**Hand-over after the visit to the formulation laboratory**

They dose by hand from several syringes at once and want a bench syringe pump with four channels, set from a touchscreen. It is for laboratory work, not patients. We expect to sell 400 a year.

**Syringes**
- Up to four at a time, always at the same plunger speed, filling or dispensing.
- From 10 µL glass (60 mm scale) to 10 mL plastic (14.5 mm bore, flange 30 mm wide).
- Barrels 6 to 18 mm outside, flanges 1 to 3 mm thick, thumb rests 1 to 4 mm thick.
- From flange front to end of thumb rest, the longest measure 125 mm when full and the shortest 13 mm when empty. They want to use all of that.

**Performance**
- Steps of 0.05 nL or finer with the 10 µL syringe, and 15 mL/min from each 10 mL syringe.
- 170 N of push, even if one outer syringe takes it all. Filling pulls up to 40 N on each syringe.
- Back-pressure must not move the plungers when the power fails.
- A glass plunger must never be driven onto the end of its barrel.

**Handling and place**
- Syringes are changed without tools, and nothing may need more than 0.5 N m from the fingers. Setting the travel for a new syringe type may take a key.
- Bench space is 320 × 320 mm without leads, open at the tubing end. The pump goes under a sash 200 mm high, and one person carries it: 7 kg at most.
- Rooms are at 5 to 40 °C. It is wiped with 70 % ethanol, and a spilled 10 mL syringe must not reach the electrics.
- Mains is 100 to 240 V through a standard IEC C13 lead. Their RS485 line ends in a nine-pole D-sub plug with 4-40 screws.

We are a small machining and sheet-metal shop. We have no moulds or press tools, and one fitter builds each pump with bench tools.

The designer's answer:

## What the syringes ask of the drive

The 10 µL syringe holds 10 µL on 60 mm, so its bore is 0.167 mm² and 0.05 nL is 0.3 µm of travel. The 10 mL syringe has 165 mm² and needs 91 mm/min for 15 mL/min. The pusher must work between 13 and 125 mm from the flange front.

The hard load case is 170 N on one outer syringe, because it twists whatever pushes it.

| Choice | Taken | Alternative | Why the alternative loses |
|---|---|---|---|
| Drives | one pusher for all four | four small drives | separate speeds are not asked for, and four drives need four motors, screws and nuts |
| Motor | under the deck, belt to the screw | in line with the screw | even with only 112 mm of travel, blocks, motor and encoder take 304 mm, and the 16 mm left of 320 is too short for a coupling |
| Thread | M10 × 1 | 2 mm lead, same belt | a sixteenth step gives 0.31 µm, or 0.052 nL |
| Release | knob that screws down | push button | the thumb would have to push about 180 N |

## Keeping the thrust out of the sheet metal

A holder block carries the syringes, an end block stands 179 mm away, and two 8 mm rods guide the pusher between them. While dispensing, the barrels push the holder one way and the screw pulls it back through a thrust bearing. The loop closes in the holder, so the screw is in tension and the housing carries no thrust. A sealed 698 bearing takes withdrawal. The screw's tail bearing floats in the end block.

The 179 mm is 132 mm of travel, the 25 mm pusher, two 9.5 mm stop collars and the barrel retainer with its gap, less 1.5 mm by which a collar sinks into the pusher.

An outer 10 mL syringe lies 62 mm beside the screw and 24 mm above it, a lever of 66.5 mm. At 280 N, more than I expect the drive to give there, that is 18.6 N m, or 9.3 N m a rod. Even if one side of the pusher took it all, a rod would see 9,300 / 50.3 = 185 MPa. Hardened shafting carries that.

## From motor to plunger

A 200-step motor, sixteenth steps and a 20:40 belt give 1 / (200 × 16 × 2) = 0.156 µm, or 0.026 nL.

The board caps the motor at 0.44 A, about 0.175 N m, so the screw gets 350 N mm. With a friction of 0.1 the thread takes 4.7 × (0.034 + 0.115) = 0.70 N mm per newton, and the bushes that back the screw against the nut take 0.577 × 0.1 × 5 = 0.29. That leaves 350 / 0.99 = 354 N at the nut, and I size its parts for 360 N. The 22.5 mm rod bushes answer an outer load with 2 × 66.5 / 22.5 = 5.9 N per newton, and their drag adds 0.59. So 354 / 1.59 = 220 N reaches that syringe. At a friction of 0.15 the same sum gives only 130 N, so the grease decides.

The lead angle is 1.9°, far below the friction angle, so the thread holds without power.

## Letting go of the screw by hand

The user has to slide the pusher up to the plungers, so the nut must open. It is a brass rocker on a 4 mm pin, with thread only above the screw. A 68 N spring, 36 mm from the pin, holds it shut with 2.4 N m.

The 60° thread tries to lift it. At a friction of 0.15, 170 N on an outer syringe would put 170 × 1.89 = 321 N on the nut, and 321 × tan 30° × 12 mm = 2.2 N m, with no credit for friction on the flanks.

The same push bends the screw away, so two bronze steady bushes back it inside the pusher. Two turns of the release knob press the rocker's tail down and leave the thread about 0.3 mm clear.

## Gripping barrels from 6 to 18 mm

Four 120° grooves centre the barrels. One bar on a central M6 stud clamps them and swings aside for loading. A 6 mm barrel stands 1 mm above the slot floor that stops the bar; an 18 mm barrel passes under the raised bar.

For filling, a slotted steel plate holds the flanges to the holder and a second plate holds the thumb rests to the pusher. Three knobs draw the second plate in and two springs open it. A centre screw backs the first plate between the inner grooves. Its knurled head is only 2 mm high, to clear the second plate when a short syringe is empty. Seating it takes 0.05 N m, or 3.6 N from each of two fingertips on the 14 mm rim: a pinch of 9 N at a friction of 0.4.

Collars clamped to the rods stop the pusher before a glass plunger bottoms. They are set with a hex key. Their grip comes from the screw and not from their width: 1.4 N m on an M3 screw gives about 2,300 N, so one collar holds about 2 × 0.1 × 2,300 = 460 N, more than the 354 N at the nut. The plunger retainer covers the screw of a collar that touches the pusher. The user therefore slides the collars up to the pusher, draws the pusher and plungers back, and then tightens them.

## Keeping a spill above the deck

The holder's top has no through holes. A foam gasket, squeezed from 1.5 to 1 mm, surrounds the belt opening and the screw holes under it. O-rings seal the end block's two screws. The vents are underneath, and the power supply stands 6 mm above the bottom plate.

## Pieces, materials and processes

Without moulds or press tools, 400 a year means sheet, bar and bought parts.

| Pieces | Material | Process and what it asks |
|---|---|---|
| Housing, side walls | steel DC01, 1.5 mm | laser, bend, weld, powder coat; reliefs at the bends |
| Bottom plate, motor bracket | steel DC01 | laser, zinc; the bracket is bent, with slots for belt tension |
| Holder, end block, pusher | aluminium 6061-T6 | mill, anodise; round pocket corners |
| Clamp bar | aluminium 6061-T6 | saw, drill, anodise |
| Barrel and plunger retainers, links | stainless steel 304 | laser; the barrel retainer is bent |
| Lead screw, collars, release stem, small screws | stainless steel 303 | turn; run-out grooves at threads |
| Clamp stud | alloy steel 42CrMo4 | turn |
| Knobs | aluminium 6061-T6 | turn, anodise |
| Half nut | brass C360 | mill, cut the thread on the lathe |
| Bushes | bronze CuSn12 | turn, press in |
| Guide rods | hardened shaft steel | cut from chromed stock, chamfer |
| Overlay; gasket | PET; foam | laser |
| Nut spring; two retainer springs | spring steel; stainless steel 304 | coil from stock wire |
| Control board | FR4 | etch, place, reflow |

Bought: NEMA 17 motor with encoder, GT2 pulleys and belt, bearings, 4.3 inch touchscreen, 24 V 35 W supply for 90 to 265 V, fused C14 inlet, switch, D-sub socket, feet and fasteners.

## Building it with bench tools

1. Fit bushes, release stem, spring, half nut and plunger retainer to the pusher, then turn the lead screw in.
2. Fit bearing, barrel retainer and rods to the holder, and add front collars and pusher. Thrust bearing, locknut and pulley go over the screw's end through the pocket underneath.
3. Add the rear collars and slide the end block on. It stays loose on the rods, so the deck's holes set the length.
4. Screw this unit down from below, running the pusher end to end before tightening.
5. Add motor and belt, then screen and rear parts.
6. Close with the bottom plate, which carries board and supply. Fit the clamp last.

## Check against the brief

| Target | Verdict |
|---|---|
| Four syringes, 6 to 18 mm; flanges 1 to 3, rests 1 to 4 mm | met; the gaps open to 6 and 5 mm |
| 125 mm full | met, 144.5 mm |
| 13 mm empty | met, 12.5 mm with a 3 mm flange: collar and retainer take 9.5 mm plus the flange thickness, and with 4 mm thumb rests the centre screw's 2 mm head needs just as much. Collars of 12 mm and a 5 mm head would miss by up to 2.5 mm |
| 0.05 nL steps | 0.026 nL as commanded; whether friction lets single steps through is to be tested |
| 15 mL/min | met at 182 motor rpm |
| 170 N on an outer syringe | to be tested; 220 N by calculation at a friction of 0.1, but only 130 N at 0.15. Unless the grease assures 0.12, the rod bushes must be longer, or the current cap higher and the nut spring stronger |
| 40 N pull on each syringe | to be tested; the plates narrow to 8 and 4 mm beside the outer notches, and their bending there must be worked out first |
| Holds without power | met, self-locking |
| Glass plunger protected | met once the collars are set; nothing sets them automatically, so a forgotten setting stays open: the laboratory must say whether a reminder on the touchscreen would do |
| No tools, 0.5 N m | met by estimate: release 0.17, clamp 0.25, centre screw 0.05 N m |
| 320 × 320 × 200 mm | met, 280 × 283 × 171 mm; the open bar swings 51 mm past the tubing end |
| 7 kg | met, 5.7 kg |
| 5 to 40 °C, ethanol, spill | spill not met yet: liquid over the rear edge can run down to the inlet, switch and D-sub socket, which still need a drip edge or seals; the rest is to be tested |
| Mains and RS485 connections | connectors met; the board's RS485 circuit is to be tested |

Weak spots, not yet agreed with the laboratory:
- **Reversal:** about 0.1 mm of motion is lost, or 0.2 mm with one outer syringe alone, mostly as the pusher rocks on its bushes. A hard withdrawal adds up to 0.1 mm at the nut. With the 10 µL syringe, 0.1 to 0.2 mm is 17 to 33 nL; can they run that out before dosing?
- **Closing the nut:** crests sometimes meet, and the nut then drops in during the first 0.3 mm of feed. The user should nudge the pusher or jog first.
- **Sliding by hand:** the pusher can wedge if pushed at one end.
- **One outer barrel alone:** clamping it bends the stud to an estimated 340 MPa, hence the tempered steel.
- **Overload:** small syringes rely on firmware to lower the motor current. A greased drive at stall lifts the nut with 354 × tan 30° × 12 mm = 2.45 N m, before flank friction. That is all its spring gives, so the spring must be stronger.
- **Seized plunger:** withdrawing at full stall could bend the barrel retainer and overload the 698 bearing, so the firmware must cut the current to about 60 % for filling. That is just enough for 40 N on all four at a friction of 0.1, but gives only 28 N each at 0.15. Unless the grease assures 0.1, the retainer and bearing must stand about 85 %. Even at 60 %, one seized outer syringe may bend the retainer. A thicker one has to be worked out, with only 0.5 mm to spare at the 13 mm limit.
- **Inner grooves empty:** the centre screw must then stay slack, or it bends the barrel retainer.

design.py (build123d, millimetres) builds the pieces and their assembly, and ends with product, the parts list, where each made piece names the folder of its shop programs. Its other words: bodies: what moves as one, the first standing still; joins: how the copies of a body hold; joints: a tree, each at 0 in the pose drawn; stops: copies that meet at the end of a range; couples: gears, screws, belts and cables; followers: pushed along until they touch; springs: their two ends; cables: drawn only; order: each copy with the way it comes from, and how far; show: about six seconds of the product at work; pushed: stays until it is moved on; in_place: wound, tied or threaded where it sits; yearly: how many are made in a year; spec: the ratings, loads, sizes and flows of such a product; turn: leaves its place by turning; lead: screwed in along its way; tolerances: datums, sizes and fits that matter, by piece. Part 1 of 2:

FILE: design.py
from math import cos, pi, radians, sin, tan

from build123d import *


# Housing
LENGTH, DEPTH, HEIGHT = 280, 278, 85
SHEET, BEND_R, SEAM_R = 1.5, 1.5, 1.4
DECK_DEPTH, SLOPE = 183, 35
FOOT_D, FOOT_H, FOOT_X, FOOT_YS = 17, 6.5, 120, (-114, 106)
RETURN_W, FLANGE_W, MITRE_GAP, PLATE_INSET = 14, 28, 0.5, 10
PLATE_SCREW_YS = (-70, 62)
OUTER_R = BEND_R + SHEET
FLOOR = FOOT_H + SHEET
DECK = FLOOR + HEIGHT
BROW_Y = DEPTH / 2 - DECK_DEPTH
MID = BROW_Y + DECK_DEPTH / 2
SLOPE_L = (DEPTH - DECK_DEPTH) / cos(radians(SLOPE))
LIP_H = HEIGHT - SLOPE_L * sin(radians(SLOPE))

# Screen
SCREEN_DOWN = 50.5
OVERLAY, OVERLAY_R, OVERLAY_T, VIEW = (174, 94), 5, 0.3, (97, 56)
GLASS, GLASS_T, WINDOW, SCREEN_PITCH = (105.5, 67), 6, (107, 68.5), (122, 64)

# Drive: heights from the deck, y from the lead screw
BLOCK_W, AXIS_Z = 162, 11.5
END_X, END_T, END_H, END_R = -114, 21, 21, 6
HOLDER_X, HOLDER_T, HOLDER_H, HOLDER_R = 65, 70, 35, 10
PUSHER_X, PUSHER_T, PUSHER_H, PUSHER_R, PUSHER_LIFT = -11.5, 25, 45.5, 8, 1
ROD_D, ROD_Y = 8, 63.5
ROD_PLAY = 0.02  # chromed shafting, f7 as sold
ROD_IN, ROD_BORE, ROD_SET_X = 13, 14, 7  # the rods bottom in the holder; the end block slides on them until the deck holds it
ROD_L = HOLDER_X - END_X + ROD_IN + ROD_BORE
END_SCREWS = [(-END_T / 2, y) for y in (-45, 45)]
HOLDER_SCREWS = [(x, y) for x in (13, 57) for y in (-47, 47)]
GASKET, GASKET_R, GASKET_W, GASKET_T, GASKET_GROOVE = (60, 110), 7, 4, 1.5, (5, 1)  # round the belt's opening and the holder's screws
SEAL, SEAL_SEAT = (5, 1.5), (8.2, 1.15)  # an O-ring at each of the end block's screws
BUSH_D, BUSH_L, BUSH_SEAT, BUSH_BORE, BUSH_PRESS = 12, 22.5, 24, 8.03, 0.04  # the bore closes by 0.02 when pressed in
COLLAR_D, COLLAR_T, COLLAR_XS, COLLAR_TILTS = 21, 9.5, (-60, 39.5), (55, 65, 55, 55)  # thin enough to empty the shortest syringe
COLLAR_SLIT, COLLAR_SCREW_Y, COLLAR_SEAT, COLLAR_SEAT_D = 1, 7, 3.5, 6
COLLAR_BORE, COLLAR_HINGE, COLLAR_ROOM, COLLAR_SINK = 8.02, 2.5, 24, 1.5

# Lead screw M10 x 1 and its bearings: x from the holder's face
SCREW_D, LEAD, THREAD_ANGLE = 10, 1, 60
ROOT_D, NUT_BORE, NUT_ROOT_D, THREAD_TIP, THREAD_END, RUN_OUT = 8.7, 8.8, 10.12, 0.1, -8, (8.5, 3)  # 0.02 of backlash
TOMMY_D, TOMMY_X = 3, -4  # a pin in here holds the screw against the spanner
# The locknut preloads the thrust bearing, which carries infusion, against the sealed main bearing, which carries withdrawal
MAIN_BEARING, THRUST_BEARING, TAIL_BEARING, TAIL_PRESS = (8, 19, 6), (8, 16, 5), (6, 13, 5), 0.005  # 698-2RS, F8-16M, and 686 on a k6 seat
WEB, SHOULDER, TAIL_SEAT, LOCKNUT_H = 3, (15, 0.5), 7, 4
THRUST_X = MAIN_BEARING[2] + WEB
LOCKNUT_X = THRUST_X + THRUST_BEARING[2]
PULLEY_X, PULLEY_L, PULLEY_SEAT, PULLEY_BORE, FLAT, FLAT_L = 18.5, 10, 7.5, 6, 0.5, 6
# Thrust bearing, locknut, pulley and belt pass between the screw's end and the pocket's
POCKET_END, POCKET_W, POCKET_R, POCKET_STEPS = 37, 37, 5.5, [(THRUST_X, 22), (14, 27.5)]  # steps as (from x, height)
TAIL_X = END_X - HOLDER_X
THREAD_START = TAIL_X - (END_X - PUSHER_X + LEAD / 2) % LEAD  # in mesh with the half nut

# GT2 belt of 75 teeth, 2:1, from a 1.8 degree NEMA 17 motor: 0.5 mm a turn, 0.156 um a sixteenth step
TEETH, BELT_PITCH, BELT_W, CENTRES, HUB = (20, 40), 2, 6, 44.5, (16, 6.5)
BELT_X = PULLEY_X + PULLEY_L / 2
MOTOR_X, MOTOR_W, MOTOR_L, MOTOR_PITCH, MOTOR_PILOT, MOTOR_SHAFT, MOTOR_TAP = 4, 42, 40, 31, 22, 5, 4.5
BRACKET_T, BRACKET_W, BRACKET_H, BRACKET_FOOT, TENSION = 2, 72, 58, 23, 4
BRACKET_SCREWS = [(19, y) for y in (-27, 27)]

# Half nut on its rocker: y and z from the lead screw. Two turns of the release knob press its tail down and hold it open.
RELEASE_Y, RELEASE_OUT = 30, 3
RELEASE_TRAVEL, RELEASE_D, RELEASE_DROP = 2, 10.7, 1.2
NUT_T, NUT_PLAY, NUT_YS, NUT_ZS = 12, 0.1, (-29, 43), (-5.5, 9)
WAVE_WASHER, WAVE_SEAT = (4.3, 9, 0.5), (9.2, 0.6)  # it holds the nut against the wall that it drives
STOP_Y, STOP_L = 38, 12  # set so that the nut just closes on the screw, and again when it wears
PIVOT_Y, PIVOT_D, PIVOT_L, PIVOT_HOLE, PIVOT_BORE, KNOCK_OUT = 12, 4, 22, 4.03, 22.5, 2.5
NUT_ROOM_L, NUT_ROOM_Y, NUT_ROOF, SCREW_HOLE = 90, 6, 25, 11
STEADY_D, STEADY_L, STEADY_BORE = 13, 5, 10.1
SPRING_Y, SPRING_D, SPRING_WIRE, SPRING_L, SPRING_HOLE, SPRING_SEAT, SPRING_SEAT_W = -24, 10, 1.4, 23, 10.5, 1.5, 12
STEM_D, STEM_FOOT_D, STEM_TIP, STEM_GAP = 8, 10, (3, 1.2), 0.3

# Syringe seats for ISO 7886-1 barrels and microsyringes of 6 to 18 mm
GROOVE_YS, GROOVE_ANGLE, GROOVE_Z = (-62, -24, 24, 62), 120, 26.5
BAR_X, BAR_L, BAR_W, BAR_T, BAR_Z, BAR_PLAY = 42, 168, 15, 10, 47.5, 0.2
BAR_HOLE, BAR_SINK = 6.2, 10
SLOT_W, SLOT_Z = 15.5, 27.5
RIDGE_Y, RIDGE_Z = 20, 32  # the slot is shallow over the pulley and round the stud, still 1 under a 6 mm barrel's top
STUD_L, STUD_NECK, STUD_COLLAR, STUD_COLLAR_T, STUD_TIP, STUD_TAP = 24, 6, 9, 3, 9, 25.5
CUP_D, CUP_BOWL, CUP_H, CUP_HOLLOW, FLUTES, FLUTE_D, FLUTE_DEPTH = 21, 15, 20, (16, 5), 12, 3, 0.3
CUP_NECK = [(3.75, 0), (5.25, 4.5), (5.75, 4.5), (5.75, 6.5)]
RETAINER_W, RETAINER_Z, RETAINER_R = 160, 5, 5
FLANGE_GAP, TAB_Z, TAB_H, TAB_L, TAB_LIP, TAB_LIP_R, TAB_SLOT, TAB_WAY = 3, 20, 12, 34, 7, 3, 10, 38
THUMB_X, THUMB_D, THUMB_BOWL, THUMB_H, THUMB_HOLLOW = 15, 11, 7, 12, (8, 2.5)
THUMB_NECK = [(3.5, 0), (3.5, 3.5)]
CENTRE_D, CENTRE_H, CENTRE_Z = 14, 2, 27  # left slack while the inner grooves are empty
TAB_WAY_W, TAB_WAY_T, NOTCH_DROP, THUMB_L, CENTRE_L, CENTRE_TAP = 12.4, 1.65, 0.5, 10, 10, 8.5
BARREL_D, BARREL_BORE, BARREL_L, BARREL_FLANGE_T, REST_T, PLUNGER_L = 16, 14.5, 80, 2, 1.5, 91  # 10 mL; the 1 mm cone on the plunger's tip isn't drawn
SYRINGE_Z = GROOVE_Z + BARREL_D / 2 / sin(radians(GROOVE_ANGLE / 2))

# Three knobs draw the plunger retainer onto the thumb rests, and two springs open it
KNOB_D, KNOB_H, NECK_D, NECK_H, KNOB_YS, KNOB_Z = 15, 15, 13, 4, (-65.5, 0, 65.5), 34
KNOB_THREAD, KNOB_STUD_L, NECK_HOLE = 11, 30, 13.5
REST_GAP, PLUNGER_PLATE_T, PLUNGER_PLATE_ZS = 2, 2, (8, 36)
REST_OPEN, NOTCH_R = 5, 3
LINK_L, LINK_W, LINK_T, LINK_PLAY, LINK_ANGLES = 10, 8, 4, 0.5, (205, 195, -25)  # links lead each stud's pull past the thumb rests
POST = (3.2, 6, 6)  # spacer
OPENER_D, OPENER_WIRE, OPENER_HOLE, OPENERS = 6, 0.6, (6.6, 12), [(y, 31) for y in (-43, 43)]
LINK_ROOM = POST[2] + LINK_T + LINK_PLAY
KNOB_SINK = NECK_H - RELEASE_OUT + RELEASE_TRAVEL

# Electrics: on the rear wall x and height over the floor plate, on that plate x and y
INLET_AT, INLET_CUT, INLET_PITCH = (-85, 52), (27.5, 31.5), 40  # IEC 60320 C14
SWITCH_AT, SWITCH_CUT = (-40, 52), (13, 19.2)
SOCKET_AT, SOCKET_CUT, SOCKET_PITCH = (-5, 52), (18.6, 11), 25  # D-sub DE-9
JACK_D, JACK_PITCH, JACK_HEX, JACK_H, JACK_L = 2.85, 0.635, 4.75, 4.75, 5  # 4-40 UNC
EARTH_AT, FLOOR_EARTH_AT, LUG_T, SERRATED_T, EARTH_NUT_H = (-120, 30), (-92, 104), 0.8, 0.5, 3.2
VENT, VENT_PITCH, VENTS, FLOOR_VENTS = (36, 3), 7, 11, [(-60, -70), (68, -98)]  # underneath, away from spills
SUPPLY_AT, SUPPLY, SUPPLY_PITCH = (-62, 35), (82, 99, 30), (60, 55)
BOARD_AT, BOARD, BOARD_T, BOARD_PITCH, BOARD_POST = (48, -35), (110, 84), 1.6, (100, 74), 8
PLUGS = {"power": (-49, 20), "motor": (24, 35), "encoder": (49, -6), "screen": (2, -36), "signals": (-49, -16)}

PITCH = {3: 0.5, 4: 0.7, 5: 0.8, 6: 1, 8: 1}
CLEAR = {3: 3.4, 4: 4.5, 5: 5.5, 6: 6.6, 8: 9}
CLINCH_HOLE, CHAMFER, TAP_DEPTH = 4.2, 0.4, 10
RELIEF = {4: (3, 1.6), 5: (3.9, 1.6), 6: (4.6, 2), 8: (6.6, 2)}
UP, DOWN = (Align.CENTER, Align.CENTER, Align.MIN), (Align.CENTER, Align.CENTER, Align.MAX)
STANDING = (Align.CENTER, Align.MIN)
SIDES = (-1, 1)
PANEL = Pos(0, BROW_Y, HEIGHT) * Rot(SLOPE, 0, 0) * Pos(0, -SCREEN_DOWN)
LINKS = [Pos(y, KNOB_Z) * Rot(0, 0, angle) for y, angle in zip(KNOB_YS, LINK_ANGLES)]
POSTS = [link * Pos(LINK_L, 0) for link in LINKS]
COLLAR_SCREW = Pos(COLLAR_SCREW_Y, COLLAR_SEAT) * Rot(-90, 0, 0)


def threaded(d, length):
    return [(d, length - RELIEF[d][1]), RELIEF[d]]


# Turned pieces as (diameter, length) steps
STEM_Z = AXIS_Z + NUT_ZS[1] + STEM_GAP
STEM_FOOT = NUT_ROOF - STEM_Z
STEM_L = PUSHER_H + RELEASE_OUT - NECK_H - STEM_Z
STEM_STEPS = [STEM_TIP, (STEM_FOOT_D, STEM_FOOT - STEM_TIP[1]), *threaded(STEM_D, STEM_L - STEM_FOOT)[::-1], *threaded(5, KNOB_THREAD)[::-1]]
STUD_STEPS = [*threaded(6, STUD_L), (STUD_COLLAR, STUD_COLLAR_T), (STUD_NECK, BAR_T + BAR_PLAY - STUD_COLLAR_T), *threaded(5, STUD_TIP)[::-1]]
SCREW_STEPS = [(TAIL_BEARING[0] + TAIL_PRESS, TAIL_BEARING[2] + 1), (SCREW_D, THREAD_END - RUN_OUT[1] - TAIL_X - 1), RUN_OUT,
               (SCREW_D, -THREAD_END), (MAIN_BEARING[0], PULLEY_X), (PULLEY_BORE, PULLEY_SEAT)]
KNOB_STEPS = [(NECK_D, NECK_H), (KNOB_D, KNOB_H)]
THUMB_STEPS = threaded(4, THUMB_L)
CENTRE_STEPS = [*threaded(4, CENTRE_L), (CENTRE_D, CENTRE_H)]


def grid(pitch, at=(0, 0)):
    return [(at[0] + i * pitch[0] / 2, at[1] + j * pitch[1] / 2) for i in SIDES for j in SIDES]


DECK_SCREWS = [(END_X + x, MID + y) for x, y in END_SCREWS] + [(HOLDER_X + x, MID + y) for x, y in HOLDER_SCREWS + BRACKET_SCREWS]
REAR_SCREWS = [(x + s * pitch / 2, z) for (x, z), pitch in ((INLET_AT, INLET_PITCH), (SOCKET_AT, SOCKET_PITCH)) for s in SIDES]
FLOOR_SCREWS = [(s * FOOT_X, y) for y in FOOT_YS + PLATE_SCREW_YS for s in SIDES]
SUPPLY_SCREWS = grid(SUPPLY_PITCH, SUPPLY_AT)


def right(x, y=0, z=0):
    return Plane.YZ.offset(x).location * Pos(y, z)


def left(x, y=0, z=0):
    return right(x, y, z) * Rot(0, 180, 0)


def below(x, y, z=0):
    return Pos(x, y, z) * Rot(180, 0, 0)


def rear(x, z, out=0):
    return Pos(x, DEPTH / 2 + out, z) * Rot(-90, 0, 0)


def bore(d, depth):
    Cylinder(d / 2, depth, align=DOWN, mode=Mode.SUBTRACT)


def tapped(d, depth):
    bore(d, depth)
    bore(d - PITCH[d], depth + 3 * PITCH[d])


def side_outline():
    with BuildSketch() as outline:
        Polygon((-DEPTH / 2, 0), (DEPTH / 2, 0), (DEPTH / 2, HEIGHT), (BROW_Y, HEIGHT), (-DEPTH / 2, LIP_H), align=None)
        fillet(outline.vertices(), OUTER_R)
    return outline.sketch


def block_outline(top, radius, bottom=0):
    with BuildSketch() as outline:
        with Locations((0, bottom)):
            Rectangle(BLOCK_W, top - bottom, align=STANDING)
        fillet(outline.vertices().group_by(Axis.Y)[-1], radius)
    return outline.sketch


def vees(angle, root=0, depth=10):
    half = depth * tan(radians(angle / 2))
    with BuildSketch() as notches:
        with Locations([(y, GROOVE_Z) for y in GROOVE_YS]):
            Polygon((0, 0), (half, depth), (-half, depth), align=None)
        if root:
            fillet(notches.vertices().group_by(Axis.Y)[0], root)
    return notches.sketch


def holder_outline():
    with BuildSketch() as outline:
        add(block_outline(HOLDER_H, HOLDER_R))
        add(vees(GROOVE_ANGLE), mode=Mode.SUBTRACT)
    return outline.sketch


def pulley_room(start):
    with BuildSketch() as room:
        with Locations(((start + POCKET_END) / 2, 0)):
            RectangleRounded(POCKET_END - start, POCKET_W, POCKET_R)
    return room.sketch


def gasket_band(width):
    with BuildSketch() as band:
        with Locations((HOLDER_T / 2, 0)):
            for more, mode in ((width, Mode.ADD), (-width, Mode.SUBTRACT)):
                RectangleRounded(GASKET[0] + more, GASKET[1] + more, GASKET_R + more / 2, mode=mode)
    return band.sketch


def slot_ends():
    with BuildSketch() as slots:
        with Locations([(BAR_X, s * (RIDGE_Y + BLOCK_W / 4)) for s in SIDES]):
            SlotOverall(BLOCK_W / 2, SLOT_W, rotation=90)
    return slots.sketch


def link_outline(play=0):
    with BuildSketch() as outline:
        with Locations((LINK_L / 2, 0)):
            SlotCenterToCenter(LINK_L, LINK_W + play)
    return outline.sketch


def retainer_outline(bottom, top, notches):
    with BuildSketch() as outline:
        with Locations((0, bottom)):
            Rectangle(RETAINER_W, top - bottom, align=STANDING)
        fillet(outline.vertices().group_by(Axis.Y)[0], RETAINER_R)
        fillet(outline.vertices().group_by(Axis.Y)[-1], 1)
        add(notches, mode=Mode.SUBTRACT)
        for y, width in ((-ROD_Y, ROD_D + 3), (0, SCREW_D + 3), (ROD_Y, ROD_D + 3)):
            with Locations((y, 0)):
                SlotCenterToCenter(2 * (AXIS_Z + 1), width, rotation=90, mode=Mode.SUBTRACT)
    return outline.sketch


def deck_cutouts():
    with BuildSketch() as cutouts:
        with Locations(DECK_SCREWS):
            Circle(CLEAR[4] / 2)
        with Locations((HOLDER_X, MID)):
            add(pulley_room(THRUST_X))
    return cutouts.sketch


def panel_cutouts():
    with BuildSketch() as cutouts:
        RectangleRounded(*WINDOW, 1)
        with Locations(grid(SCREEN_PITCH)):
            Circle(CLINCH_HOLE / 2)
    return cutouts.sketch


def rear_cutouts():
    with BuildSketch() as cutouts:
        for at, size in ((INLET_AT, INLET_CUT), (SWITCH_AT, SWITCH_CUT), (SOCKET_AT, SOCKET_CUT)):
            with Locations(at):
                Rectangle(*size)
        with Locations(REAR_SCREWS):
            Circle(CLEAR[3] / 2)
        with Locations(EARTH_AT):
            Circle(2)
    return cutouts.sketch


def make_housing():
    half, mitre = LENGTH / 2 - SHEET, RETURN_W - OUTER_R
    with BuildPart() as housing:
        with BuildSketch(Plane.YZ):
            add(side_outline())
            offset(amount=-SHEET, mode=Mode.SUBTRACT)
        extrude(amount=half, both=True)
        with BuildSketch():  # the open floor, between two mitred returns
            x, y = LENGTH / 2 - OUTER_R - MITRE_GAP, DEPTH / 2 - OUTER_R - MITRE_GAP
            Polygon((0, 0), (half, 0), (half, y), (x, y), (x - mitre, y - mitre), (0, y - mitre), align=None)
            mirror(about=Plane.YZ)
            mirror(about=Plane.XZ)
        extrude(amount=SHEET, mode=Mode.SUBTRACT)
        for plane, cutouts in ((Plane.XY.offset(HEIGHT), deck_cutouts()), (Plane(PANEL), panel_cutouts()),
                               (Plane.XZ.offset(SHEET - DEPTH / 2), rear_cutouts())):
            with BuildSketch(plane):
                add(cutouts)
            extrude(amount=-SHEET, mode=Mode.SUBTRACT)
    return housing.part


def wall_flange():
    y, mitre = DEPTH / 2 - OUTER_R - 2 * MITRE_GAP, RETURN_W - OUTER_R
    with BuildSketch() as flange:
        Polygon((OUTER_R, 0), (FLANGE_W, 0), (FLANGE_W, y - mitre), (RETURN_W, y - mitre), (OUTER_R, y), align=None)
        mirror(about=Plane.XZ)
        with Locations([(LENGTH / 2 - FOOT_X, y) for y in FOOT_YS + PLATE_SCREW_YS]):
            Circle(CLINCH_HOLE / 2, mode=Mode.SUBTRACT)
    return flange.sketch


def make_left_wall():
    with BuildPart() as wall:
        with BuildSketch(Plane.YZ):
            add(side_outline())
        extrude(amount=SHEET)
        fillet(wall.faces().sort_by(Axis.X)[0].edges(), SEAM_R)  # the seam is dressed round
        split(bisect_by=Plane.XY.offset(OUTER_R))  # bend reliefs at the lower corners
        with BuildSketch(Plane.XZ):
            with Locations((OUTER_R, OUTER_R)):
                Circle(OUTER_R)
                Circle(BEND_R, mode=Mode.SUBTRACT)
            Rectangle(OUTER_R, OUTER_R, align=Align.MIN, mode=Mode.INTERSECT)
        extrude(amount=wall_flange().bounding_box().max.Y, both=True)
        extrude(wall_flange(), SHEET, dir=(0, 0, 1))
    return wall.part


def make_right_wall():
    return mirror(make_left_wall(), Plane.YZ)


def make_floor_plate():
    with BuildPart() as plate:
        with BuildSketch():
            RectangleRounded(LENGTH - 2 * PLATE_INSET, DEPTH - 2 * PLATE_INSET, 4)
            with Locations(FLOOR_SCREWS + SUPPLY_SCREWS + [FLOOR_EARTH_AT]):
                Circle(2, mode=Mode.SUBTRACT)
            with Locations(grid(BOARD_PITCH, BOARD_AT)):
                Circle(CLINCH_HOLE / 2, mode=Mode.SUBTRACT)
            with Locations(FLOOR_VENTS), GridLocations(VENT_PITCH, 0, VENTS, 1):
                SlotOverall(*VENT, rotation=90, mode=Mode.SUBTRACT)
        extrude(amount=SHEET)
    return plate.part


def make_overlay():
    with BuildPart() as overlay:
        with BuildSketch():
            RectangleRounded(*OVERLAY, OVERLAY_R)
            RectangleRounded(*VIEW, 1, mode=Mode.SUBTRACT)
        extrude(amount=OVERLAY_T)
    return overlay.part


def make_end_block():
    with BuildPart() as block:
        with BuildSketch(Plane.YZ):
            add(block_outline(END_H, END_R))
        extrude(amount=-END_T)
        with Locations([right(0, s * ROD_Y, AXIS_Z) for s in SIDES]):
            bore(ROD_D, ROD_BORE)
        with Locations(right(0, 0, AXIS_Z)):  # the tail bearing floats in its seat
            bore(TAIL_BEARING[1], TAIL_SEAT)
        with Locations([below(*at) for at in END_SCREWS]):
            tapped(4, TAP_DEPTH)
            bore(*SEAL_SEAT)
    return block.part


def make_holder():
    with BuildPart() as holder:
        with BuildSketch(Plane.YZ):
            add(holder_outline())
        extrude(amount=HOLDER_T)
        with Locations((BAR_X, 0, RIDGE_Z)):  # the bar sinks in here for thin barrels
            Box(SLOT_W, BLOCK_W, HOLDER_H, align=UP, mode=Mode.SUBTRACT)
            tapped(6, STUD_TAP)
        with BuildSketch(Plane.XY.offset(SLOT_Z)):
            add(slot_ends())
        extrude(amount=HOLDER_H, mode=Mode.SUBTRACT)
        with BuildSketch(Plane.XZ.offset(BLOCK_W / 2), Plane.XZ.offset(TAB_WAY_T - BLOCK_W / 2)):  # ways for the tabs
            with Locations((0, TAB_Z)):
                SlotOverall(2 * TAB_WAY, TAB_WAY_W)
        extrude(amount=-TAB_WAY_T, mode=Mode.SUBTRACT)
        with Locations([Pos(THUMB_X, s * BLOCK_W / 2, TAB_Z) * Rot(-s * 90, 0, 0) for s in SIDES]):
            tapped(4, THUMB_L + TAB_WAY_T)
        with Locations(left(0, 0, CENTRE_Z)):
            tapped(4, CENTRE_TAP)
        with Locations([left(0, s * ROD_Y, AXIS_Z) for s in SIDES]):
            bore(ROD_D, ROD_BORE)
        with Locations(left(0, 0, AXIS_Z)):
            bore(*MAIN_BEARING[1:])
            bore(SHOULDER[0], MAIN_BEARING[2] + SHOULDER[1])
            bore(CLEAR[8], THRUST_X)
        for start, height in POCKET_STEPS:
            extrude(pulley_room(start), height, mode=Mode.SUBTRACT)
        extrude(gasket_band(GASKET_GROOVE[0]), GASKET_GROOVE[1], mode=Mode.SUBTRACT)
        with Locations([below(*at) for at in HOLDER_SCREWS + BRACKET_SCREWS]):
            tapped(4, TAP_DEPTH)
        with Locations([below(ROD_SET_X, s * ROD_Y) for s in SIDES]):
            bore(4, AXIS_Z)
    return holder.part


def make_gasket():
    with BuildPart() as gasket:  # closed-cell EPDM, squeezed by a third
        extrude(gasket_band(GASKET_W), GASKET_T)
    return gasket.part


def make_pusher():
    face = PUSHER_T / 2
    with BuildPart() as pusher:
        with BuildSketch(Plane.YZ):
            add(block_outline(PUSHER_H, PUSHER_R, PUSHER_LIFT))
        extrude(amount=face, both=True)
        with Locations([right(face, s * ROD_Y, AXIS_Z) for s in SIDES]):
            bore(COLLAR_ROOM, COLLAR_SINK)
            bore(BUSH_D, BUSH_SEAT)
            bore(CLEAR[ROD_D], PUSHER_T)
        with Locations(right(face, 0, AXIS_Z)):
            bore(STEADY_D, BUSH_SEAT)
            bore(SCREW_HOLE, PUSHER_T)
        with Locations(right(face, PIVOT_Y, AXIS_Z)):  # the pin is punched out from behind to change the nut
            bore(PIVOT_D, PIVOT_BORE)
            bore(PIVOT_D - 0.2, PIVOT_BORE + 0.6)  # room for the reamer's chips
            bore(KNOCK_OUT, PUSHER_T)
        with BuildSketch(Plane.YZ.offset(face)):
            with Locations(LINKS):
                add(link_outline(LINK_PLAY))
        extrude(amount=-LINK_ROOM, mode=Mode.SUBTRACT)
        with Locations([right(face, y, KNOB_Z) for y in KNOB_YS]):
            bore(CLEAR[5], PUSHER_T)
        with Locations([right(face, *at) for at in OPENERS]):
            bore(*OPENER_HOLE)
        with Locations((0, RELEASE_Y, PUSHER_H)):
            bore(NECK_HOLE, KNOB_SINK)
            bore(STEM_D, PUSHER_H)
        with BuildSketch():  # room for the half nut
            with Locations((0, NUT_ROOM_Y)):
                SlotOverall(NUT_ROOM_L, NUT_T, rotation=90)
        extrude(amount=NUT_ROOF, mode=Mode.SUBTRACT)
        with Locations(below(0, SPRING_Y, AXIS_Z + NUT_ZS[1] - SPRING_SEAT)):
            bore(SPRING_HOLE, SPRING_L)
    return pusher.part


def thread_turn(root_d, mouth_d):
    """One turn of the thread's groove along z, from +x."""
    root, mouth, tip = root_d / 2, mouth_d / 2, THREAD_TIP / 2
    half = tip + abs(mouth - root) * tan(radians(THREAD_ANGLE / 2))
    with BuildPart() as groove:
        with BuildLine():
            Helix(LEAD, LEAD, root)
        with BuildSketch(Plane.XZ):
            Polygon((root, -tip), (mouth, -half), (mouth, half), (root, tip), align=None)
        sweep(is_frenet=True)
    return groove.part


def nut_outline():
    with BuildSketch() as outline:
        with Locations((NUT_YS[0], NUT_ZS[0])):
            Rectangle(NUT_YS[1] - NUT_YS[0], NUT_ZS[1] - NUT_ZS[0], align=Align.MIN)
    return outline.sketch


def make_half_nut():
    with BuildPart() as nut:
        with BuildSketch(Plane.XY.offset(NUT_T / 2)):
            add(nut_outline())
            Circle(NUT_BORE / 2, mode=Mode.SUBTRACT)
            with Locations((0, -RELEASE_DROP)):  # the screw lies free in here while the nut is open
                Circle(RELEASE_D / 2, mode=Mode.SUBTRACT)
            with Locations((PIVOT_Y, 0)):
                Circle(PIVOT_HOLE / 2, mode=Mode.SUBTRACT)
        extrude(amount=NUT_PLAY - NUT_T)
        groove = thread_turn(NUT_ROOT_D, NUT_BORE - 0.1)
        with Locations([(0, 0, z) for z in range(-NUT_T // 2 - LEAD, NUT_T // 2 + LEAD, LEAD)]):
            add(groove, mode=Mode.SUBTRACT)
        with Locations((SPRING_Y, NUT_ZS[1])):
            Box(SPRING_SEAT_W, 2 * SPRING_SEAT, NUT_T, mode=Mode.SUBTRACT)
        with Locations(below(PIVOT_Y, 0, NUT_PLAY - NUT_T / 2)):
            bore(*WAVE_SEAT)
        with Locations(Pos(STOP_Y, NUT_ZS[1]) * Rot(-90, 0, 0)):
            bore(4, NUT_ZS[1] - NUT_ZS[0])
    return nut.part


def turned(steps, start=0, chamfers=CHAMFER):
    """A stepped shaft along z, from (diameter, length) pairs."""
    with BuildPart() as shaft:
        for d, length in steps:
            with Locations((0, 0, start)):
                Cylinder(d / 2, length, align=UP)
            start += length
        ends = shaft.edges().filter_by(GeomType.CIRCLE).group_by(Axis.Z)
        chamfer(ends[0] + ends[-1], chamfers)
    return shaft.part


def ring(inside, outside, length, start=0):
    with BuildPart() as tube:
        with BuildSketch(Plane.XY.offset(start)):
            Circle(outside / 2)
            Circle(inside / 2, mode=Mode.SUBTRACT)
        extrude(amount=length)
    return tube.part


def make_stem():
    return turned(STEM_STEPS)


def make_lead_screw():
    with BuildPart() as screw:
        add(turned(SCREW_STEPS, TAIL_X - TAIL_BEARING[2]))
        with Locations((0, FLAT - PULLEY_BORE, BELT_X)):  # flat for the pulley's set screw
            Box(PULLEY_BORE, PULLEY_BORE, FLAT_L, mode=Mode.SUBTRACT)
        with Locations(Pos(0, 0, TOMMY_X) * Rot(90, 0, 0)):
            Hole(TOMMY_D / 2)
        groove = thread_turn(ROOT_D, SCREW_D + 0.1)
        with Locations([(0, 0, THREAD_START + n * LEAD) for n in range(int((THREAD_END - THREAD_START) / LEAD) - 1)]):
            add(groove, mode=Mode.SUBTRACT)
    return screw.part


def make_guide_rod():
    return turned([(ROD_D - ROD_PLAY, ROD_L)])


def pressed_bush(d, length, inside):
    with BuildPart() as bush:
        add(turned([(d + BUSH_PRESS, length)], -length))
        Hole(inside / 2)
    return bush.part


def make_bush():
    return pressed_bush(BUSH_D, BUSH_L, BUSH_BORE)


def make_steady_bush():
    return pressed_bush(STEADY_D, STEADY_L, STEADY_BORE)


def make_collar():
    with BuildPart() as collar:
        add(turned([(COLLAR_D, COLLAR_T)], -COLLAR_T / 2))
        Hole(COLLAR_BORE / 2)
        with Locations((COLLAR_HINGE, 0)):
            Box(COLLAR_D, COLLAR_SLIT, COLLAR_T, mode=Mode.SUBTRACT)
        with Locations(COLLAR_SCREW):
            Cylinder(COLLAR_SEAT_D / 2, COLLAR_D, align=UP, mode=Mode.SUBTRACT)
            bore(CLEAR[3], COLLAR_SEAT)
            bore(3, COLLAR_D)
    return collar.part


def make_knob():
    with BuildPart() as knob:  # the knurl is drawn smooth
        add(turned(KNOB_STEPS))
        with Locations(below(0, 0)):
            tapped(5, KNOB_THREAD + 1.5)
    return knob.part


def cup(neck, d, bowl, height, hollow):
    """A fluted, hollow head on a neck of (radius, z) points."""
    with BuildPart() as head:
        with BuildSketch(Plane.XZ):
            with BuildLine():
                Polyline((d / 2, bowl), (d / 2, height), (0, height), (0, 0), *neck)
                TangentArc((d / 2, bowl), neck[-1], tangent=(0, -1))
            make_face()
        revolve()
        with Locations((0, 0, height)):
            bore(*hollow)
            with PolarLocations((d + FLUTE_D) / 2 - FLUTE_DEPTH, FLUTES):
                bore(FLUTE_D, height)
    return head.part


def make_clamp_knob():
    with BuildPart() as knob:
        add(cup(CUP_NECK, CUP_D, CUP_BOWL, CUP_H, CUP_HOLLOW))
        with Locations(below(0, 0)):
            tapped(5, STUD_TIP + 1.5)
    return knob.part


def make_thumbscrew():
    with BuildPart() as screw:
        add(cup(THUMB_NECK, THUMB_D, THUMB_BOWL, THUMB_H, THUMB_HOLLOW))
        add(turned(THUMB_STEPS + [(4, 1)], -THUMB_L))
    return screw.part


def make_centre_screw():
    return turned(CENTRE_STEPS, -CENTRE_L)  # the knurl is drawn smooth


def make_clamp_stud():
    return turned(STUD_STEPS, -STUD_L)


def make_clamp_bar():
    with BuildPart() as bar:
        Box(BAR_W, BAR_L, BAR_T, align=UP)
        with Locations(below(0, 0)):  # the stud's collar lifts the bar
            bore(BAR_HOLE, BAR_T)
            bore(BAR_SINK, STUD_COLLAR_T)
    return bar.part


def make_link():
    with BuildPart() as link:
        extrude(link_outline(), LINK_T)
        Hole(5 / 2)
        with Locations((LINK_L, 0)):
            Hole(3 / 2)
    return link.part


def make_plunger_retainer():
    with BuildPart() as retainer:
        with BuildSketch():
            add(retainer_outline(*PLUNGER_PLATE_ZS, vees(90, NOTCH_R)))
            with Locations([(s * ROD_Y, AXIS_Z) for s in SIDES]):  # the collars pass, so that a syringe can be emptied
                Circle(COLLAR_ROOM / 2, mode=Mode.SUBTRACT)
            with Locations(POSTS):
                Circle(CLEAR[3] / 2, mode=Mode.SUBTRACT)
        extrude(amount=PLUNGER_PLATE_T)
    return retainer.part


TAB_ROOT = RETAINER_W / 2 - 7
TAB_SLOT_X = THUMB_X + FLANGE_GAP + SHEET


def barrel_plate():
    with BuildSketch() as plate:
        add(retainer_outline(RETAINER_Z, HOLDER_H, Pos(0, -NOTCH_DROP) * vees(GROOVE_ANGLE)))
        with Locations([(s * RETAINER_W / 2, TAB_Z) for s in SIDES]):  # reliefs beside the tabs
            Rectangle(RETAINER_W - 2 * TAB_ROOT, TAB_H + 2 * SHEET, mode=Mode.SUBTRACT)
        with Locations((0, CENTRE_Z)):
            Circle(CLEAR[4] / 2, mode=Mode.SUBTRACT)
    return plate.sketch


def make_barrel_retainer():
    mid, y = SHEET / 2, (BLOCK_W - SHEET) / 2
    with BuildPart() as retainer:
        with BuildSketch(Plane.XY.offset(TAB_Z)):
            with BuildLine():
                FilletPolyline((mid, TAB_ROOT), (mid, y), (TAB_L - mid, y), (TAB_L - mid, y - mid + TAB_LIP), radius=BEND_R + mid)
            trace(line_width=SHEET)
        extrude(amount=TAB_H / 2, both=True)
        fillet(retainer.edges().filter_by(Axis.X).group_by(Axis.Y)[-1], TAB_LIP_R)
        with BuildSketch(Plane.XZ):
            with Locations((TAB_SLOT_X, TAB_Z)):
                SlotOverall(TAB_SLOT, CLEAR[4])
        extrude(amount=-BLOCK_W, mode=Mode.SUBTRACT)
        mirror(about=Plane.XZ)
        with BuildSketch(Plane.YZ):
            add(barrel_plate())
        extrude(amount=SHEET)
    return retainer.part


MOTOR_DROP = CENTRES - AXIS_Z - SHEET


def motor_slots():
    with BuildSketch() as slots:  # NEMA 17, slotted to tension the belt
        with Locations((0, -MOTOR_DROP)):
            SlotCenterToCenter(TENSION, MOTOR_PILOT + 0.5, rotation=90)
            with GridLocations(MOTOR_PITCH, MOTOR_PITCH, 2, 2):
                SlotCenterToCenter(TENSION, CLEAR[3], rotation=90)
    return slots.sketch


def bracket_foot_cutouts():
    with BuildSketch() as cutouts:
        with Locations((BRACKET_FOOT, 0)):
            RectangleRounded(2 * (BRACKET_FOOT - 11), POCKET_W, 2)
        with Locations([(x - MOTOR_X, y) for x, y in BRACKET_SCREWS]):
            Circle(CLEAR[4] / 2)
    return cutouts.sketch


def make_motor_bracket():
    mid = BRACKET_T / 2
    with BuildPart() as bracket:
        with BuildSketch(Plane.XZ):
            with BuildLine():
                FilletPolyline((mid, -BRACKET_H), (mid, -mid), (BRACKET_FOOT, -mid), radius=BRACKET_T + mid)
            trace(line_width=BRACKET_T)
        extrude(amount=BRACKET_W / 2, both=True)
        with BuildSketch(Plane.YZ):
            add(motor_slots())
        extrude(amount=BRACKET_T, mode=Mode.SUBTRACT)
        extrude(bracket_foot_cutouts(), -BRACKET_T, mode=Mode.SUBTRACT)
    return bracket.part


def make_spring():
    return ring(SPRING_D - 2 * SPRING_WIRE, SPRING_D, SPRING_L)


def make_retainer_spring():
    return ring(OPENER_D - 2 * OPENER_WIRE, OPENER_D, OPENER_HOLE[1] + REST_GAP)


def make_board():
    with BuildPart() as board:
        with BuildSketch():
            Rectangle(*BOARD)
            with Locations(grid(BOARD_PITCH)):
                Circle(1.6, mode=Mode.SUBTRACT)
        extrude(amount=BOARD_T)
    return board.part


# Bought parts
def hexagon(across, depth, z=0, mode=Mode.ADD):
    with BuildSketch(Plane.XY.offset(z)) as outline:
        RegularPolygon(across / 2, 6, major_radius=False)
    extrude(outline.sketch, depth, mode=mode)


def make_cap_screw(d, length):
    head, key = {3: (5.5, 2.5), 4: (7, 3)}[d]
    with BuildPart() as screw:
        add(turned([(d, length), (head, d)], -length, 0.3))
        hexagon(key, -d / 2, d, Mode.SUBTRACT)
    return screw.part


def make_button_screw(d, length):
    r, h = 0.95 * d, 0.55 * d
    with BuildPart() as screw:
        with BuildSketch(Plane.XZ):
            with BuildLine():
                Polyline((0.4 * d, h), (0, h), (0, -length), (d / 2, -length), (d / 2, 0), (r, 0), (r, 0.3))
                RadiusArc((0.4 * d, h), (r, 0.3), d)
            make_face()
        revolve()
        hexagon((d + 1) / 2, -0.6 * h, h, Mode.SUBTRACT)
    return screw.part


def make_set_screw(d, length):
    with BuildPart() as screw:
        add(turned([(d, length)], -length, 0.3))
        hexagon(d / 2, -2, 0, Mode.SUBTRACT)
    return screw.part


def make_nut(d, across, height):
    with BuildPart() as nut:
        hexagon(across, height)
        Hole(d / 2)
    return nut.part


def make_clinch_nut():
    with BuildPart() as nut:
        Cylinder(3.15, 1.5, align=UP)
        Cylinder(CLINCH_HOLE / 2, 0.9, align=DOWN)
        Hole(1.5)
    return nut.part


def make_foot():
    with BuildPart() as foot:
        Cone(FOOT_D / 2, FOOT_D / 2 - 1, FOOT_H, align=UP)
        fillet(foot.edges().sort_by(Axis.Z)[-1], 2)
        with Locations((0, 0, FOOT_H)):
            CounterBoreHole(1.6, 4, FOOT_H - 3)
    return foot.part


def pulley_d(teeth):
    return teeth * BELT_PITCH / pi - 0.5


def make_pulley(teeth, shaft, set_at, *hub):
    d, flange = pulley_d(teeth), (PULLEY_L - BELT_W - 1) / 2
    with BuildPart() as pulley:  # teeth drawn as their tip circle
        add(turned([*hub, (d + 3, flange), (d, BELT_W + 1), (d + 3, flange)], chamfers=0.2))
        Hole(shaft / 2)
        with Locations(Pos(0, 0, set_at) * Rot(-90, 0, 0)):
            bore(4, d)
    return pulley.part


def make_belt():
    small, large = (pulley_d(n) / 2 for n in TEETH)
    lean = (large - small) / CENTRES
    wide = (1 - lean ** 2) ** 0.5
    with BuildPart() as belt:
        with BuildSketch():
            for back, mode in ((1, Mode.ADD), (0, Mode.SUBTRACT)):
                a, b = large + back, small + back
                with BuildLine():
                    top = ThreePointArc((a * wide, -a * lean), (0, a), (-a * wide, -a * lean))
                    low = ThreePointArc((-b * wide, -CENTRES - b * lean), (0, -CENTRES - b), (b * wide, -CENTRES - b * lean))
                    Line(top @ 1, low @ 0)
                    Line(low @ 1, top @ 0)
                make_face(mode=mode)
        extrude(amount=BELT_W)
    return belt.part


def make_motor():
    with BuildPart() as motor:
        Box(MOTOR_W, MOTOR_W, MOTOR_L, align=DOWN)
        chamfer(motor.edges().filter_by(Axis.Z), 4)
        Cylinder(MOTOR_PILOT / 2, 2, align=UP)
        Cylinder(15, MOTOR_L + 14, align=DOWN)  # encoder
        with Locations((0, 0, 2)):
            bore(MOTOR_SHAFT + 0.1, MOTOR_L)
        with GridLocations(MOTOR_PITCH, MOTOR_PITCH, 2, 2):
            bore(3, MOTOR_TAP)
    return motor.part


def make_motor_shaft():
    with BuildPart() as shaft:
        add(turned([(MOTOR_SHAFT, MOTOR_L + 22)], 2 - MOTOR_L))
        with Locations((0, FLAT - MOTOR_SHAFT, 6)):
            Box(MOTOR_SHAFT, MOTOR_SHAFT, 18, align=UP, mode=Mode.SUBTRACT)
    return shaft.part


def make_screen():
    with BuildPart() as screen:
        Box(*GLASS, GLASS_T, align=DOWN)
        with Locations((0, 0, -GLASS_T)):
            Box(SCREEN_PITCH[0] + 8, SCREEN_PITCH[1] + 10, BOARD_T, align=DOWN)
            with Locations((40, 0)):
                Box(8, 22, 7, align=DOWN)
            with Locations(grid(SCREEN_PITCH)):
                bore(CLEAR[3], BOARD_T)
    return screen.part


def make_supply():
    with BuildPart() as supply:
        Box(*SUPPLY, align=UP)
        with Locations((0, SUPPLY[1] / 2, 18)):  # terminal strip
            Box(SUPPLY[0], 28, SUPPLY[2], align=UP, mode=Mode.SUBTRACT)
        with Locations([below(*at) for at in grid(SUPPLY_PITCH)]):
            bore(3, 6)
    return supply.part


def make_inlet():
    with BuildPart() as inlet:
        with BuildSketch():
            RectangleRounded(INLET_CUT[0] + 3, INLET_CUT[1] + 3, 2)
            SlotCenterToCenter(INLET_PITCH, 10)
        extrude(amount=3)
        Box(INLET_CUT[0] - 0.5, INLET_CUT[1] - 0.5, 20, align=DOWN)
        with Locations((0, -5, 3)):
            Box(24.5, 16.5, 17, align=DOWN, mode=Mode.SUBTRACT)
        for x, y, length in ((-7, -3, 12), (7, -3, 12), (0, -7, 15)):
            with Locations((x, y, -14)):
                Box(2, 4, length, align=UP)
        with Locations((0, 10, 3)):  # fuse drawer
            Box(24, 8, 1, align=UP)
        with GridLocations(INLET_PITCH, 0, 2, 1):
            Hole(CLEAR[3] / 2)
    return inlet.part


def make_switch():
    with BuildPart() as switch:
        Box(15, 21, 2, align=UP)
        Box(SWITCH_CUT[0] - 0.2, SWITCH_CUT[1] - 0.2, 17, align=DOWN)
        with Locations((0, 0, -SHEET)):  # catches
            Box(6, SWITCH_CUT[1] + 0.8, 2, align=DOWN)
        with Locations((0, 0, 2)):
            Box(10.2, 17, 7, align=DOWN, mode=Mode.SUBTRACT)
    return switch.part


def make_rocker():
    with BuildPart() as rocker:
        with BuildSketch(Plane.YZ):
            Polygon((-7.5, -2), (0, -5), (7.5, -2), (7.5, 5), (0, 3.5), (-7.5, 3), align=None)
        extrude(amount=5, both=True)
    return rocker.part


def make_socket():
    with BuildPart() as socket:
        Box(31, 12.5, 4, align=DOWN)
        Box(*SOCKET_CUT, 10, align=DOWN)
        with BuildSketch() as shell:
            Trapezoid(17, 8, 80)
            fillet(shell.vertices(), 2)
        extrude(amount=6)
        with GridLocations(SOCKET_PITCH, 0, 2, 1):
            Hole(JACK_D / 2)
    return socket.part


def make_jack_post():
    with BuildPart() as post:
        hexagon(JACK_HEX, JACK_H)
        Cylinder(JACK_D / 2, JACK_L, align=DOWN)
        with Locations((0, 0, JACK_H)):
            bore(JACK_D, JACK_H - 1)
    return post.part


def make_earth_lug():
    with BuildPart() as lug:
        with BuildSketch():
            Circle(4)
            Rectangle(4, 14, align=STANDING)
            Circle(2.15, mode=Mode.SUBTRACT)
        extrude(amount=0.8)
    return lug.part


def make_barrel():
    with BuildPart() as barrel:
        Cylinder(BARREL_D / 2, BARREL_L, align=UP)
        with BuildSketch():
            RectangleRounded(30, 19, 6)
        extrude(amount=-BARREL_FLANGE_T)
        with Locations((0, 0, BARREL_L)):  # Luer cone, ISO 80369-7
            Cone(2.25, 1.98, 9, align=UP)
        with Locations((0, 0, BARREL_L - 1)):
            bore(BARREL_BORE, BARREL_L + BARREL_FLANGE_T)
        Hole(1)
    return barrel.part

def make_plunger():
    with BuildPart() as plunger:
        Cylinder(9, REST_T, align=UP)
        Box(11, 1.2, PLUNGER_L, align=UP)
        Box(1.2, 11, PLUNGER_L, align=UP)
        with Locations((0, 0, PLUNGER_L)):
            Cylinder(BARREL_BORE / 2, 7, align=DOWN)
    return plunger.part


# Places in the product
AXIS = DECK + AXIS_Z
MOTOR_Z = AXIS - CENTRES
PUSHER_FACE, PUSHER_BACK = PUSHER_X + PUSHER_T / 2, PUSHER_X - PUSHER_T / 2
RETAINER_X = HOLDER_X - FLANGE_GAP - SHEET
CLAMP_X = HOLDER_X + BAR_X
NUT_TOP = AXIS + NUT_ZS[1]
COLLARS = [(x, MID + s * ROD_Y) for s in SIDES for x in COLLAR_XS]
COLLAR_PLACES = [right(x, y, AXIS) * Rot(0, 0, tilt) for (x, y), tilt in zip(COLLARS, COLLAR_TILTS)]
COLLAR_SCREWS = [at * COLLAR_SCREW for at in COLLAR_PLACES]
LINK_X = PUSHER_FACE + REST_GAP - POST[2]
BOARD_Z, SUPPLY_Z = FOOT_H + BOARD_POST, FLOOR + POST[2]
EARTH_STUDS = [Pos(0, 0, FLOOR) * rear(*EARTH_AT) * Rot(180, 0, 0), Pos(*FLOOR_EARTH_AT, FOOT_H)]
LUGS = [stud * Pos(0, 0, SHEET + SERRATED_T + n * (LUG_T + EARTH_NUT_H + SERRATED_T)) * Rot(0, 0, -90 * n) for stud in EARTH_STUDS for n in (0, 1)]

if __name__ == "__main__":
    case = Pos(0, 0, FLOOR)
    panel = case * PANEL
    screw_axis, motor_axis = right(HOLDER_X, MID, AXIS), right(HOLDER_X, MID, MOTOR_Z)
    m3x6, m3x8, m3x10, m3x12 = (make_button_screw(3, length) for length in (6, 8, 10, 12))
    cap_m3, cap_m4, grub = make_cap_screw(3, 8), make_cap_screw(4, 10), make_set_screw(4, 6)
    knob, collar, foot, clinch_nut = make_knob(), make_collar(), make_foot(), make_clinch_nut()
    assembly = Compound(children=[
        case * make_housing(),  # Housing-1
        case * Pos(-LENGTH / 2, 0) * make_left_wall(),  # Left wall-1
        case * Pos(LENGTH / 2, 0) * make_right_wall(),  # Right wall-1
        Pos(0, 0, FOOT_H) * make_floor_plate(),  # Floor plate-1
        *[Pos(x, y, FLOOR + SHEET) * clinch_nut for x, y in FLOOR_SCREWS],  # Clinch nut
        *[below(x, y, FOOT_H) * foot for x, y in FLOOR_SCREWS[:4]],  # Foot
        *[below(x, y, FOOT_H - 3) * m3x10 for x, y in FLOOR_SCREWS[:4]],  # Foot screw
        *[below(x, y, FOOT_H) * m3x6 for x, y in FLOOR_SCREWS[4:]],  # Floor screw
        panel * make_overlay(),  # Overlay-1
        panel * make_screen(),  # Touchscreen-1
        *[panel * below(x, y) * ring(3, CLINCH_HOLE, GLASS_T) for x, y in grid(SCREEN_PITCH)],  # Screen standoff
        *[panel * below(x, y, -GLASS_T - BOARD_T) * m3x6 for x, y in grid(SCREEN_PITCH)],  # Screen screw
        Pos(END_X, MID, DECK) * make_end_block(),  # End block-1
        Pos(HOLDER_X, MID, DECK) * make_holder(),  # Holder-1
        Pos(HOLDER_X, MID, DECK) * make_gasket(),  # Deck gasket-1
        *[Pos(x, y, DECK + SEAL_SEAT[1] / 2) * Torus(sum(SEAL) / 2, SEAL[1] / 2) for x, y in DECK_SCREWS[:2]],  # Deck O-ring
        *[below(x, y, DECK - SHEET) * cap_m4 for x, y in DECK_SCREWS[:6]],  # Deck screw
        *[right(END_X - ROD_IN, MID + s * ROD_Y, AXIS) * make_guide_rod() for s in SIDES],  # Guide rod
        *[below(HOLDER_X + ROD_SET_X, MID + s * ROD_Y, AXIS - (ROD_D - ROD_PLAY) / 2 - 6) * grub for s in SIDES],  # Rod set screw
        *[at * collar for at in COLLAR_PLACES],  # Collar
        *[at * cap_m3 for at in COLLAR_SCREWS],  # Collar screw
        screw_axis * make_lead_screw(),  # Lead screw-1
        screw_axis * ring(MAIN_BEARING[0], 11.5, MAIN_BEARING[2]),  # Main bearing inner-1
        screw_axis * ring(12, *MAIN_BEARING[1:]),  # Main bearing outer-1
        left(END_X, MID, AXIS) * ring(TAIL_BEARING[0], 8.2, TAIL_BEARING[2]),  # Tail bearing inner-1
        left(END_X, MID, AXIS) * ring(8.7, *TAIL_BEARING[1:]),  # Tail bearing outer-1
        screw_axis * ring(THRUST_BEARING[0] + 0.2, THRUST_BEARING[1], THRUST_BEARING[2] - 1.5, THRUST_X),  # Thrust bearing seat-1
        screw_axis * ring(*THRUST_BEARING[:2], 1.5, LOCKNUT_X - 1.5),  # Thrust bearing runner-1
        screw_axis * Pos(0, 0, LOCKNUT_X) * make_nut(8, 13, LOCKNUT_H),  # Locknut-1
        screw_axis * Pos(0, 0, PULLEY_X) * make_pulley(TEETH[1], PULLEY_BORE, PULLEY_L / 2),  # Screw pulley-1
        motor_axis * Pos(0, 0, PULLEY_X - HUB[1]) * make_pulley(TEETH[0], MOTOR_SHAFT, HUB[1] / 2, HUB),  # Motor pulley-1
        *[axis * Pos(0, 0, x) * Rot(90, 0, 0) * Pos(0, 0, d / 2 - FLAT + 6) * grub
          for axis, x, d in ((screw_axis, BELT_X, PULLEY_BORE), (motor_axis, PULLEY_X - HUB[1] / 2, MOTOR_SHAFT))],  # Pulley set screw
        screw_axis * Pos(0, 0, BELT_X - BELT_W / 2) * make_belt(),  # Belt-1
        motor_axis * Pos(0, 0, MOTOR_X) * make_motor(),  # Motor-1
        motor_axis * Pos(0, 0, MOTOR_X) * make_motor_shaft(),  # Motor shaft-1
        Pos(HOLDER_X + MOTOR_X, MID, DECK - SHEET) * make_motor_bracket(),  # Motor bracket-1
        *[below(x, y, DECK - SHEET - BRACKET_T) * cap_m4 for x, y in DECK_SCREWS[6:]],  # Bracket screw
        *[motor_axis * Pos(y, z, MOTOR_X + BRACKET_T) * ring(3.2, 6, 0.5) for y, z in grid([MOTOR_PITCH] * 2)],  # Motor washer
        *[motor_axis * Pos(y, z, MOTOR_X + BRACKET_T + 0.5) * make_cap_screw(3, 6) for y, z in grid([MOTOR_PITCH] * 2)],  # Motor screw
        Pos(PUSHER_X, MID, DECK) * make_pusher(),  # Pusher-1
        *[right(PUSHER_FACE - COLLAR_SINK, MID + s * ROD_Y, AXIS) * make_bush() for s in SIDES],  # Bush
        *[right(PUSHER_FACE - depth, MID, AXIS) * make_steady_bush() for depth in (0, BUSH_SEAT - STEADY_L)],  # Steady bush
        right(PUSHER_X, MID, AXIS) * make_half_nut(),  # Half nut-1
        right(PUSHER_X - NUT_T / 2 + NUT_PLAY, MID + PIVOT_Y, AXIS) * ring(*WAVE_WASHER),  # Wave washer-1
        below(PUSHER_X, MID + STOP_Y, DECK + NUT_ROOF - STOP_L) * make_set_screw(4, STOP_L),  # Stop screw-1
        right(PUSHER_FACE - PIVOT_BORE, MID + PIVOT_Y, AXIS) * turned([(PIVOT_D, PIVOT_L)]),  # Pivot pin-1
        Pos(PUSHER_X, MID + SPRING_Y, NUT_TOP - SPRING_SEAT) * make_spring(),  # Nut spring-1
        Pos(PUSHER_X, MID + RELEASE_Y, DECK + STEM_Z) * make_stem(),  # Release stem-1
        Pos(PUSHER_X, MID + RELEASE_Y, DECK + STEM_Z + STEM_L) * knob,  # Release knob-1
        *[left(PUSHER_BACK, MID + y, DECK + KNOB_Z) * knob for y in KNOB_YS],  # Plunger knob
        *[right(LINK_X, MID, DECK) * at * turned([(5, KNOB_STUD_L)], -KNOB_STUD_L) for at in LINKS],  # Knob stud
        *[right(LINK_X - LINK_T, MID, DECK) * at * make_link() for at in LINKS],  # Retainer link
        *[right(LINK_X, MID, DECK) * at * ring(*POST) for at in POSTS],  # Retainer spacer
        right(PUSHER_FACE + REST_GAP, MID, DECK) * make_plunger_retainer(),  # Plunger retainer-1
        *[right(PUSHER_FACE + REST_GAP + PLUNGER_PLATE_T, MID, DECK) * at * m3x12 for at in POSTS],  # Retainer screw
        *[right(PUSHER_FACE - OPENER_HOLE[1], MID + y, DECK + z) * make_retainer_spring() for y, z in OPENERS],  # Retainer spring
        Pos(RETAINER_X, MID, DECK) * make_barrel_retainer(),  # Barrel retainer-1
        *[Pos(HOLDER_X + THUMB_X, MID + s * BLOCK_W / 2, DECK + TAB_Z) * Rot(-s * 90, 0, 0) * make_thumbscrew() for s in SIDES],  # Thumbscrew
        left(RETAINER_X, MID, DECK + CENTRE_Z) * make_centre_screw(),  # Centre screw-1
        Pos(CLAMP_X, MID, DECK + BAR_Z) * make_clamp_bar(),  # Clamp bar-1
        Pos(CLAMP_X, MID, DECK + BAR_Z) * make_clamp_stud(),  # Clamp stud-1
        Pos(CLAMP_X, MID, DECK + BAR_Z + BAR_T + BAR_PLAY) * make_clamp_knob(),  # Clamp knob-1
        Pos(*BOARD_AT, BOARD_Z) * make_board(),  # Control board-1
        *[Pos(x, y, FOOT_H) * ring(3, CLINCH_HOLE, BOARD_POST) for x, y in grid(BOARD_PITCH, BOARD_AT)],  # Board standoff
        *[Pos(x, y, BOARD_Z + BOARD_T) * m3x6 for x, y in grid(BOARD_PITCH, BOARD_AT)],  # Board screw
        Pos(*SUPPLY_AT, SUPPLY_Z) * make_supply(),  # Power supply-1
        *[Pos(x, y, FLOOR) * ring(*POST) for x, y in SUPPLY_SCREWS],  # Supply spacer
        *[below(x, y, FOOT_H) * m3x12 for x, y in SUPPLY_SCREWS],  # Supply screw
        case * rear(*INLET_AT) * make_inlet(),  # Mains inlet-1
        case * rear(*SWITCH_AT) * make_switch(),  # Mains switch-1
        case * rear(*SWITCH_AT) * make_rocker(),  # Switch rocker-1
        case * rear(*SOCKET_AT, -SHEET) * make_socket(),  # Signal socket-1
        *[case * rear(*at) * make_jack_post() for at in REAR_SCREWS[2:]],  # Jack post
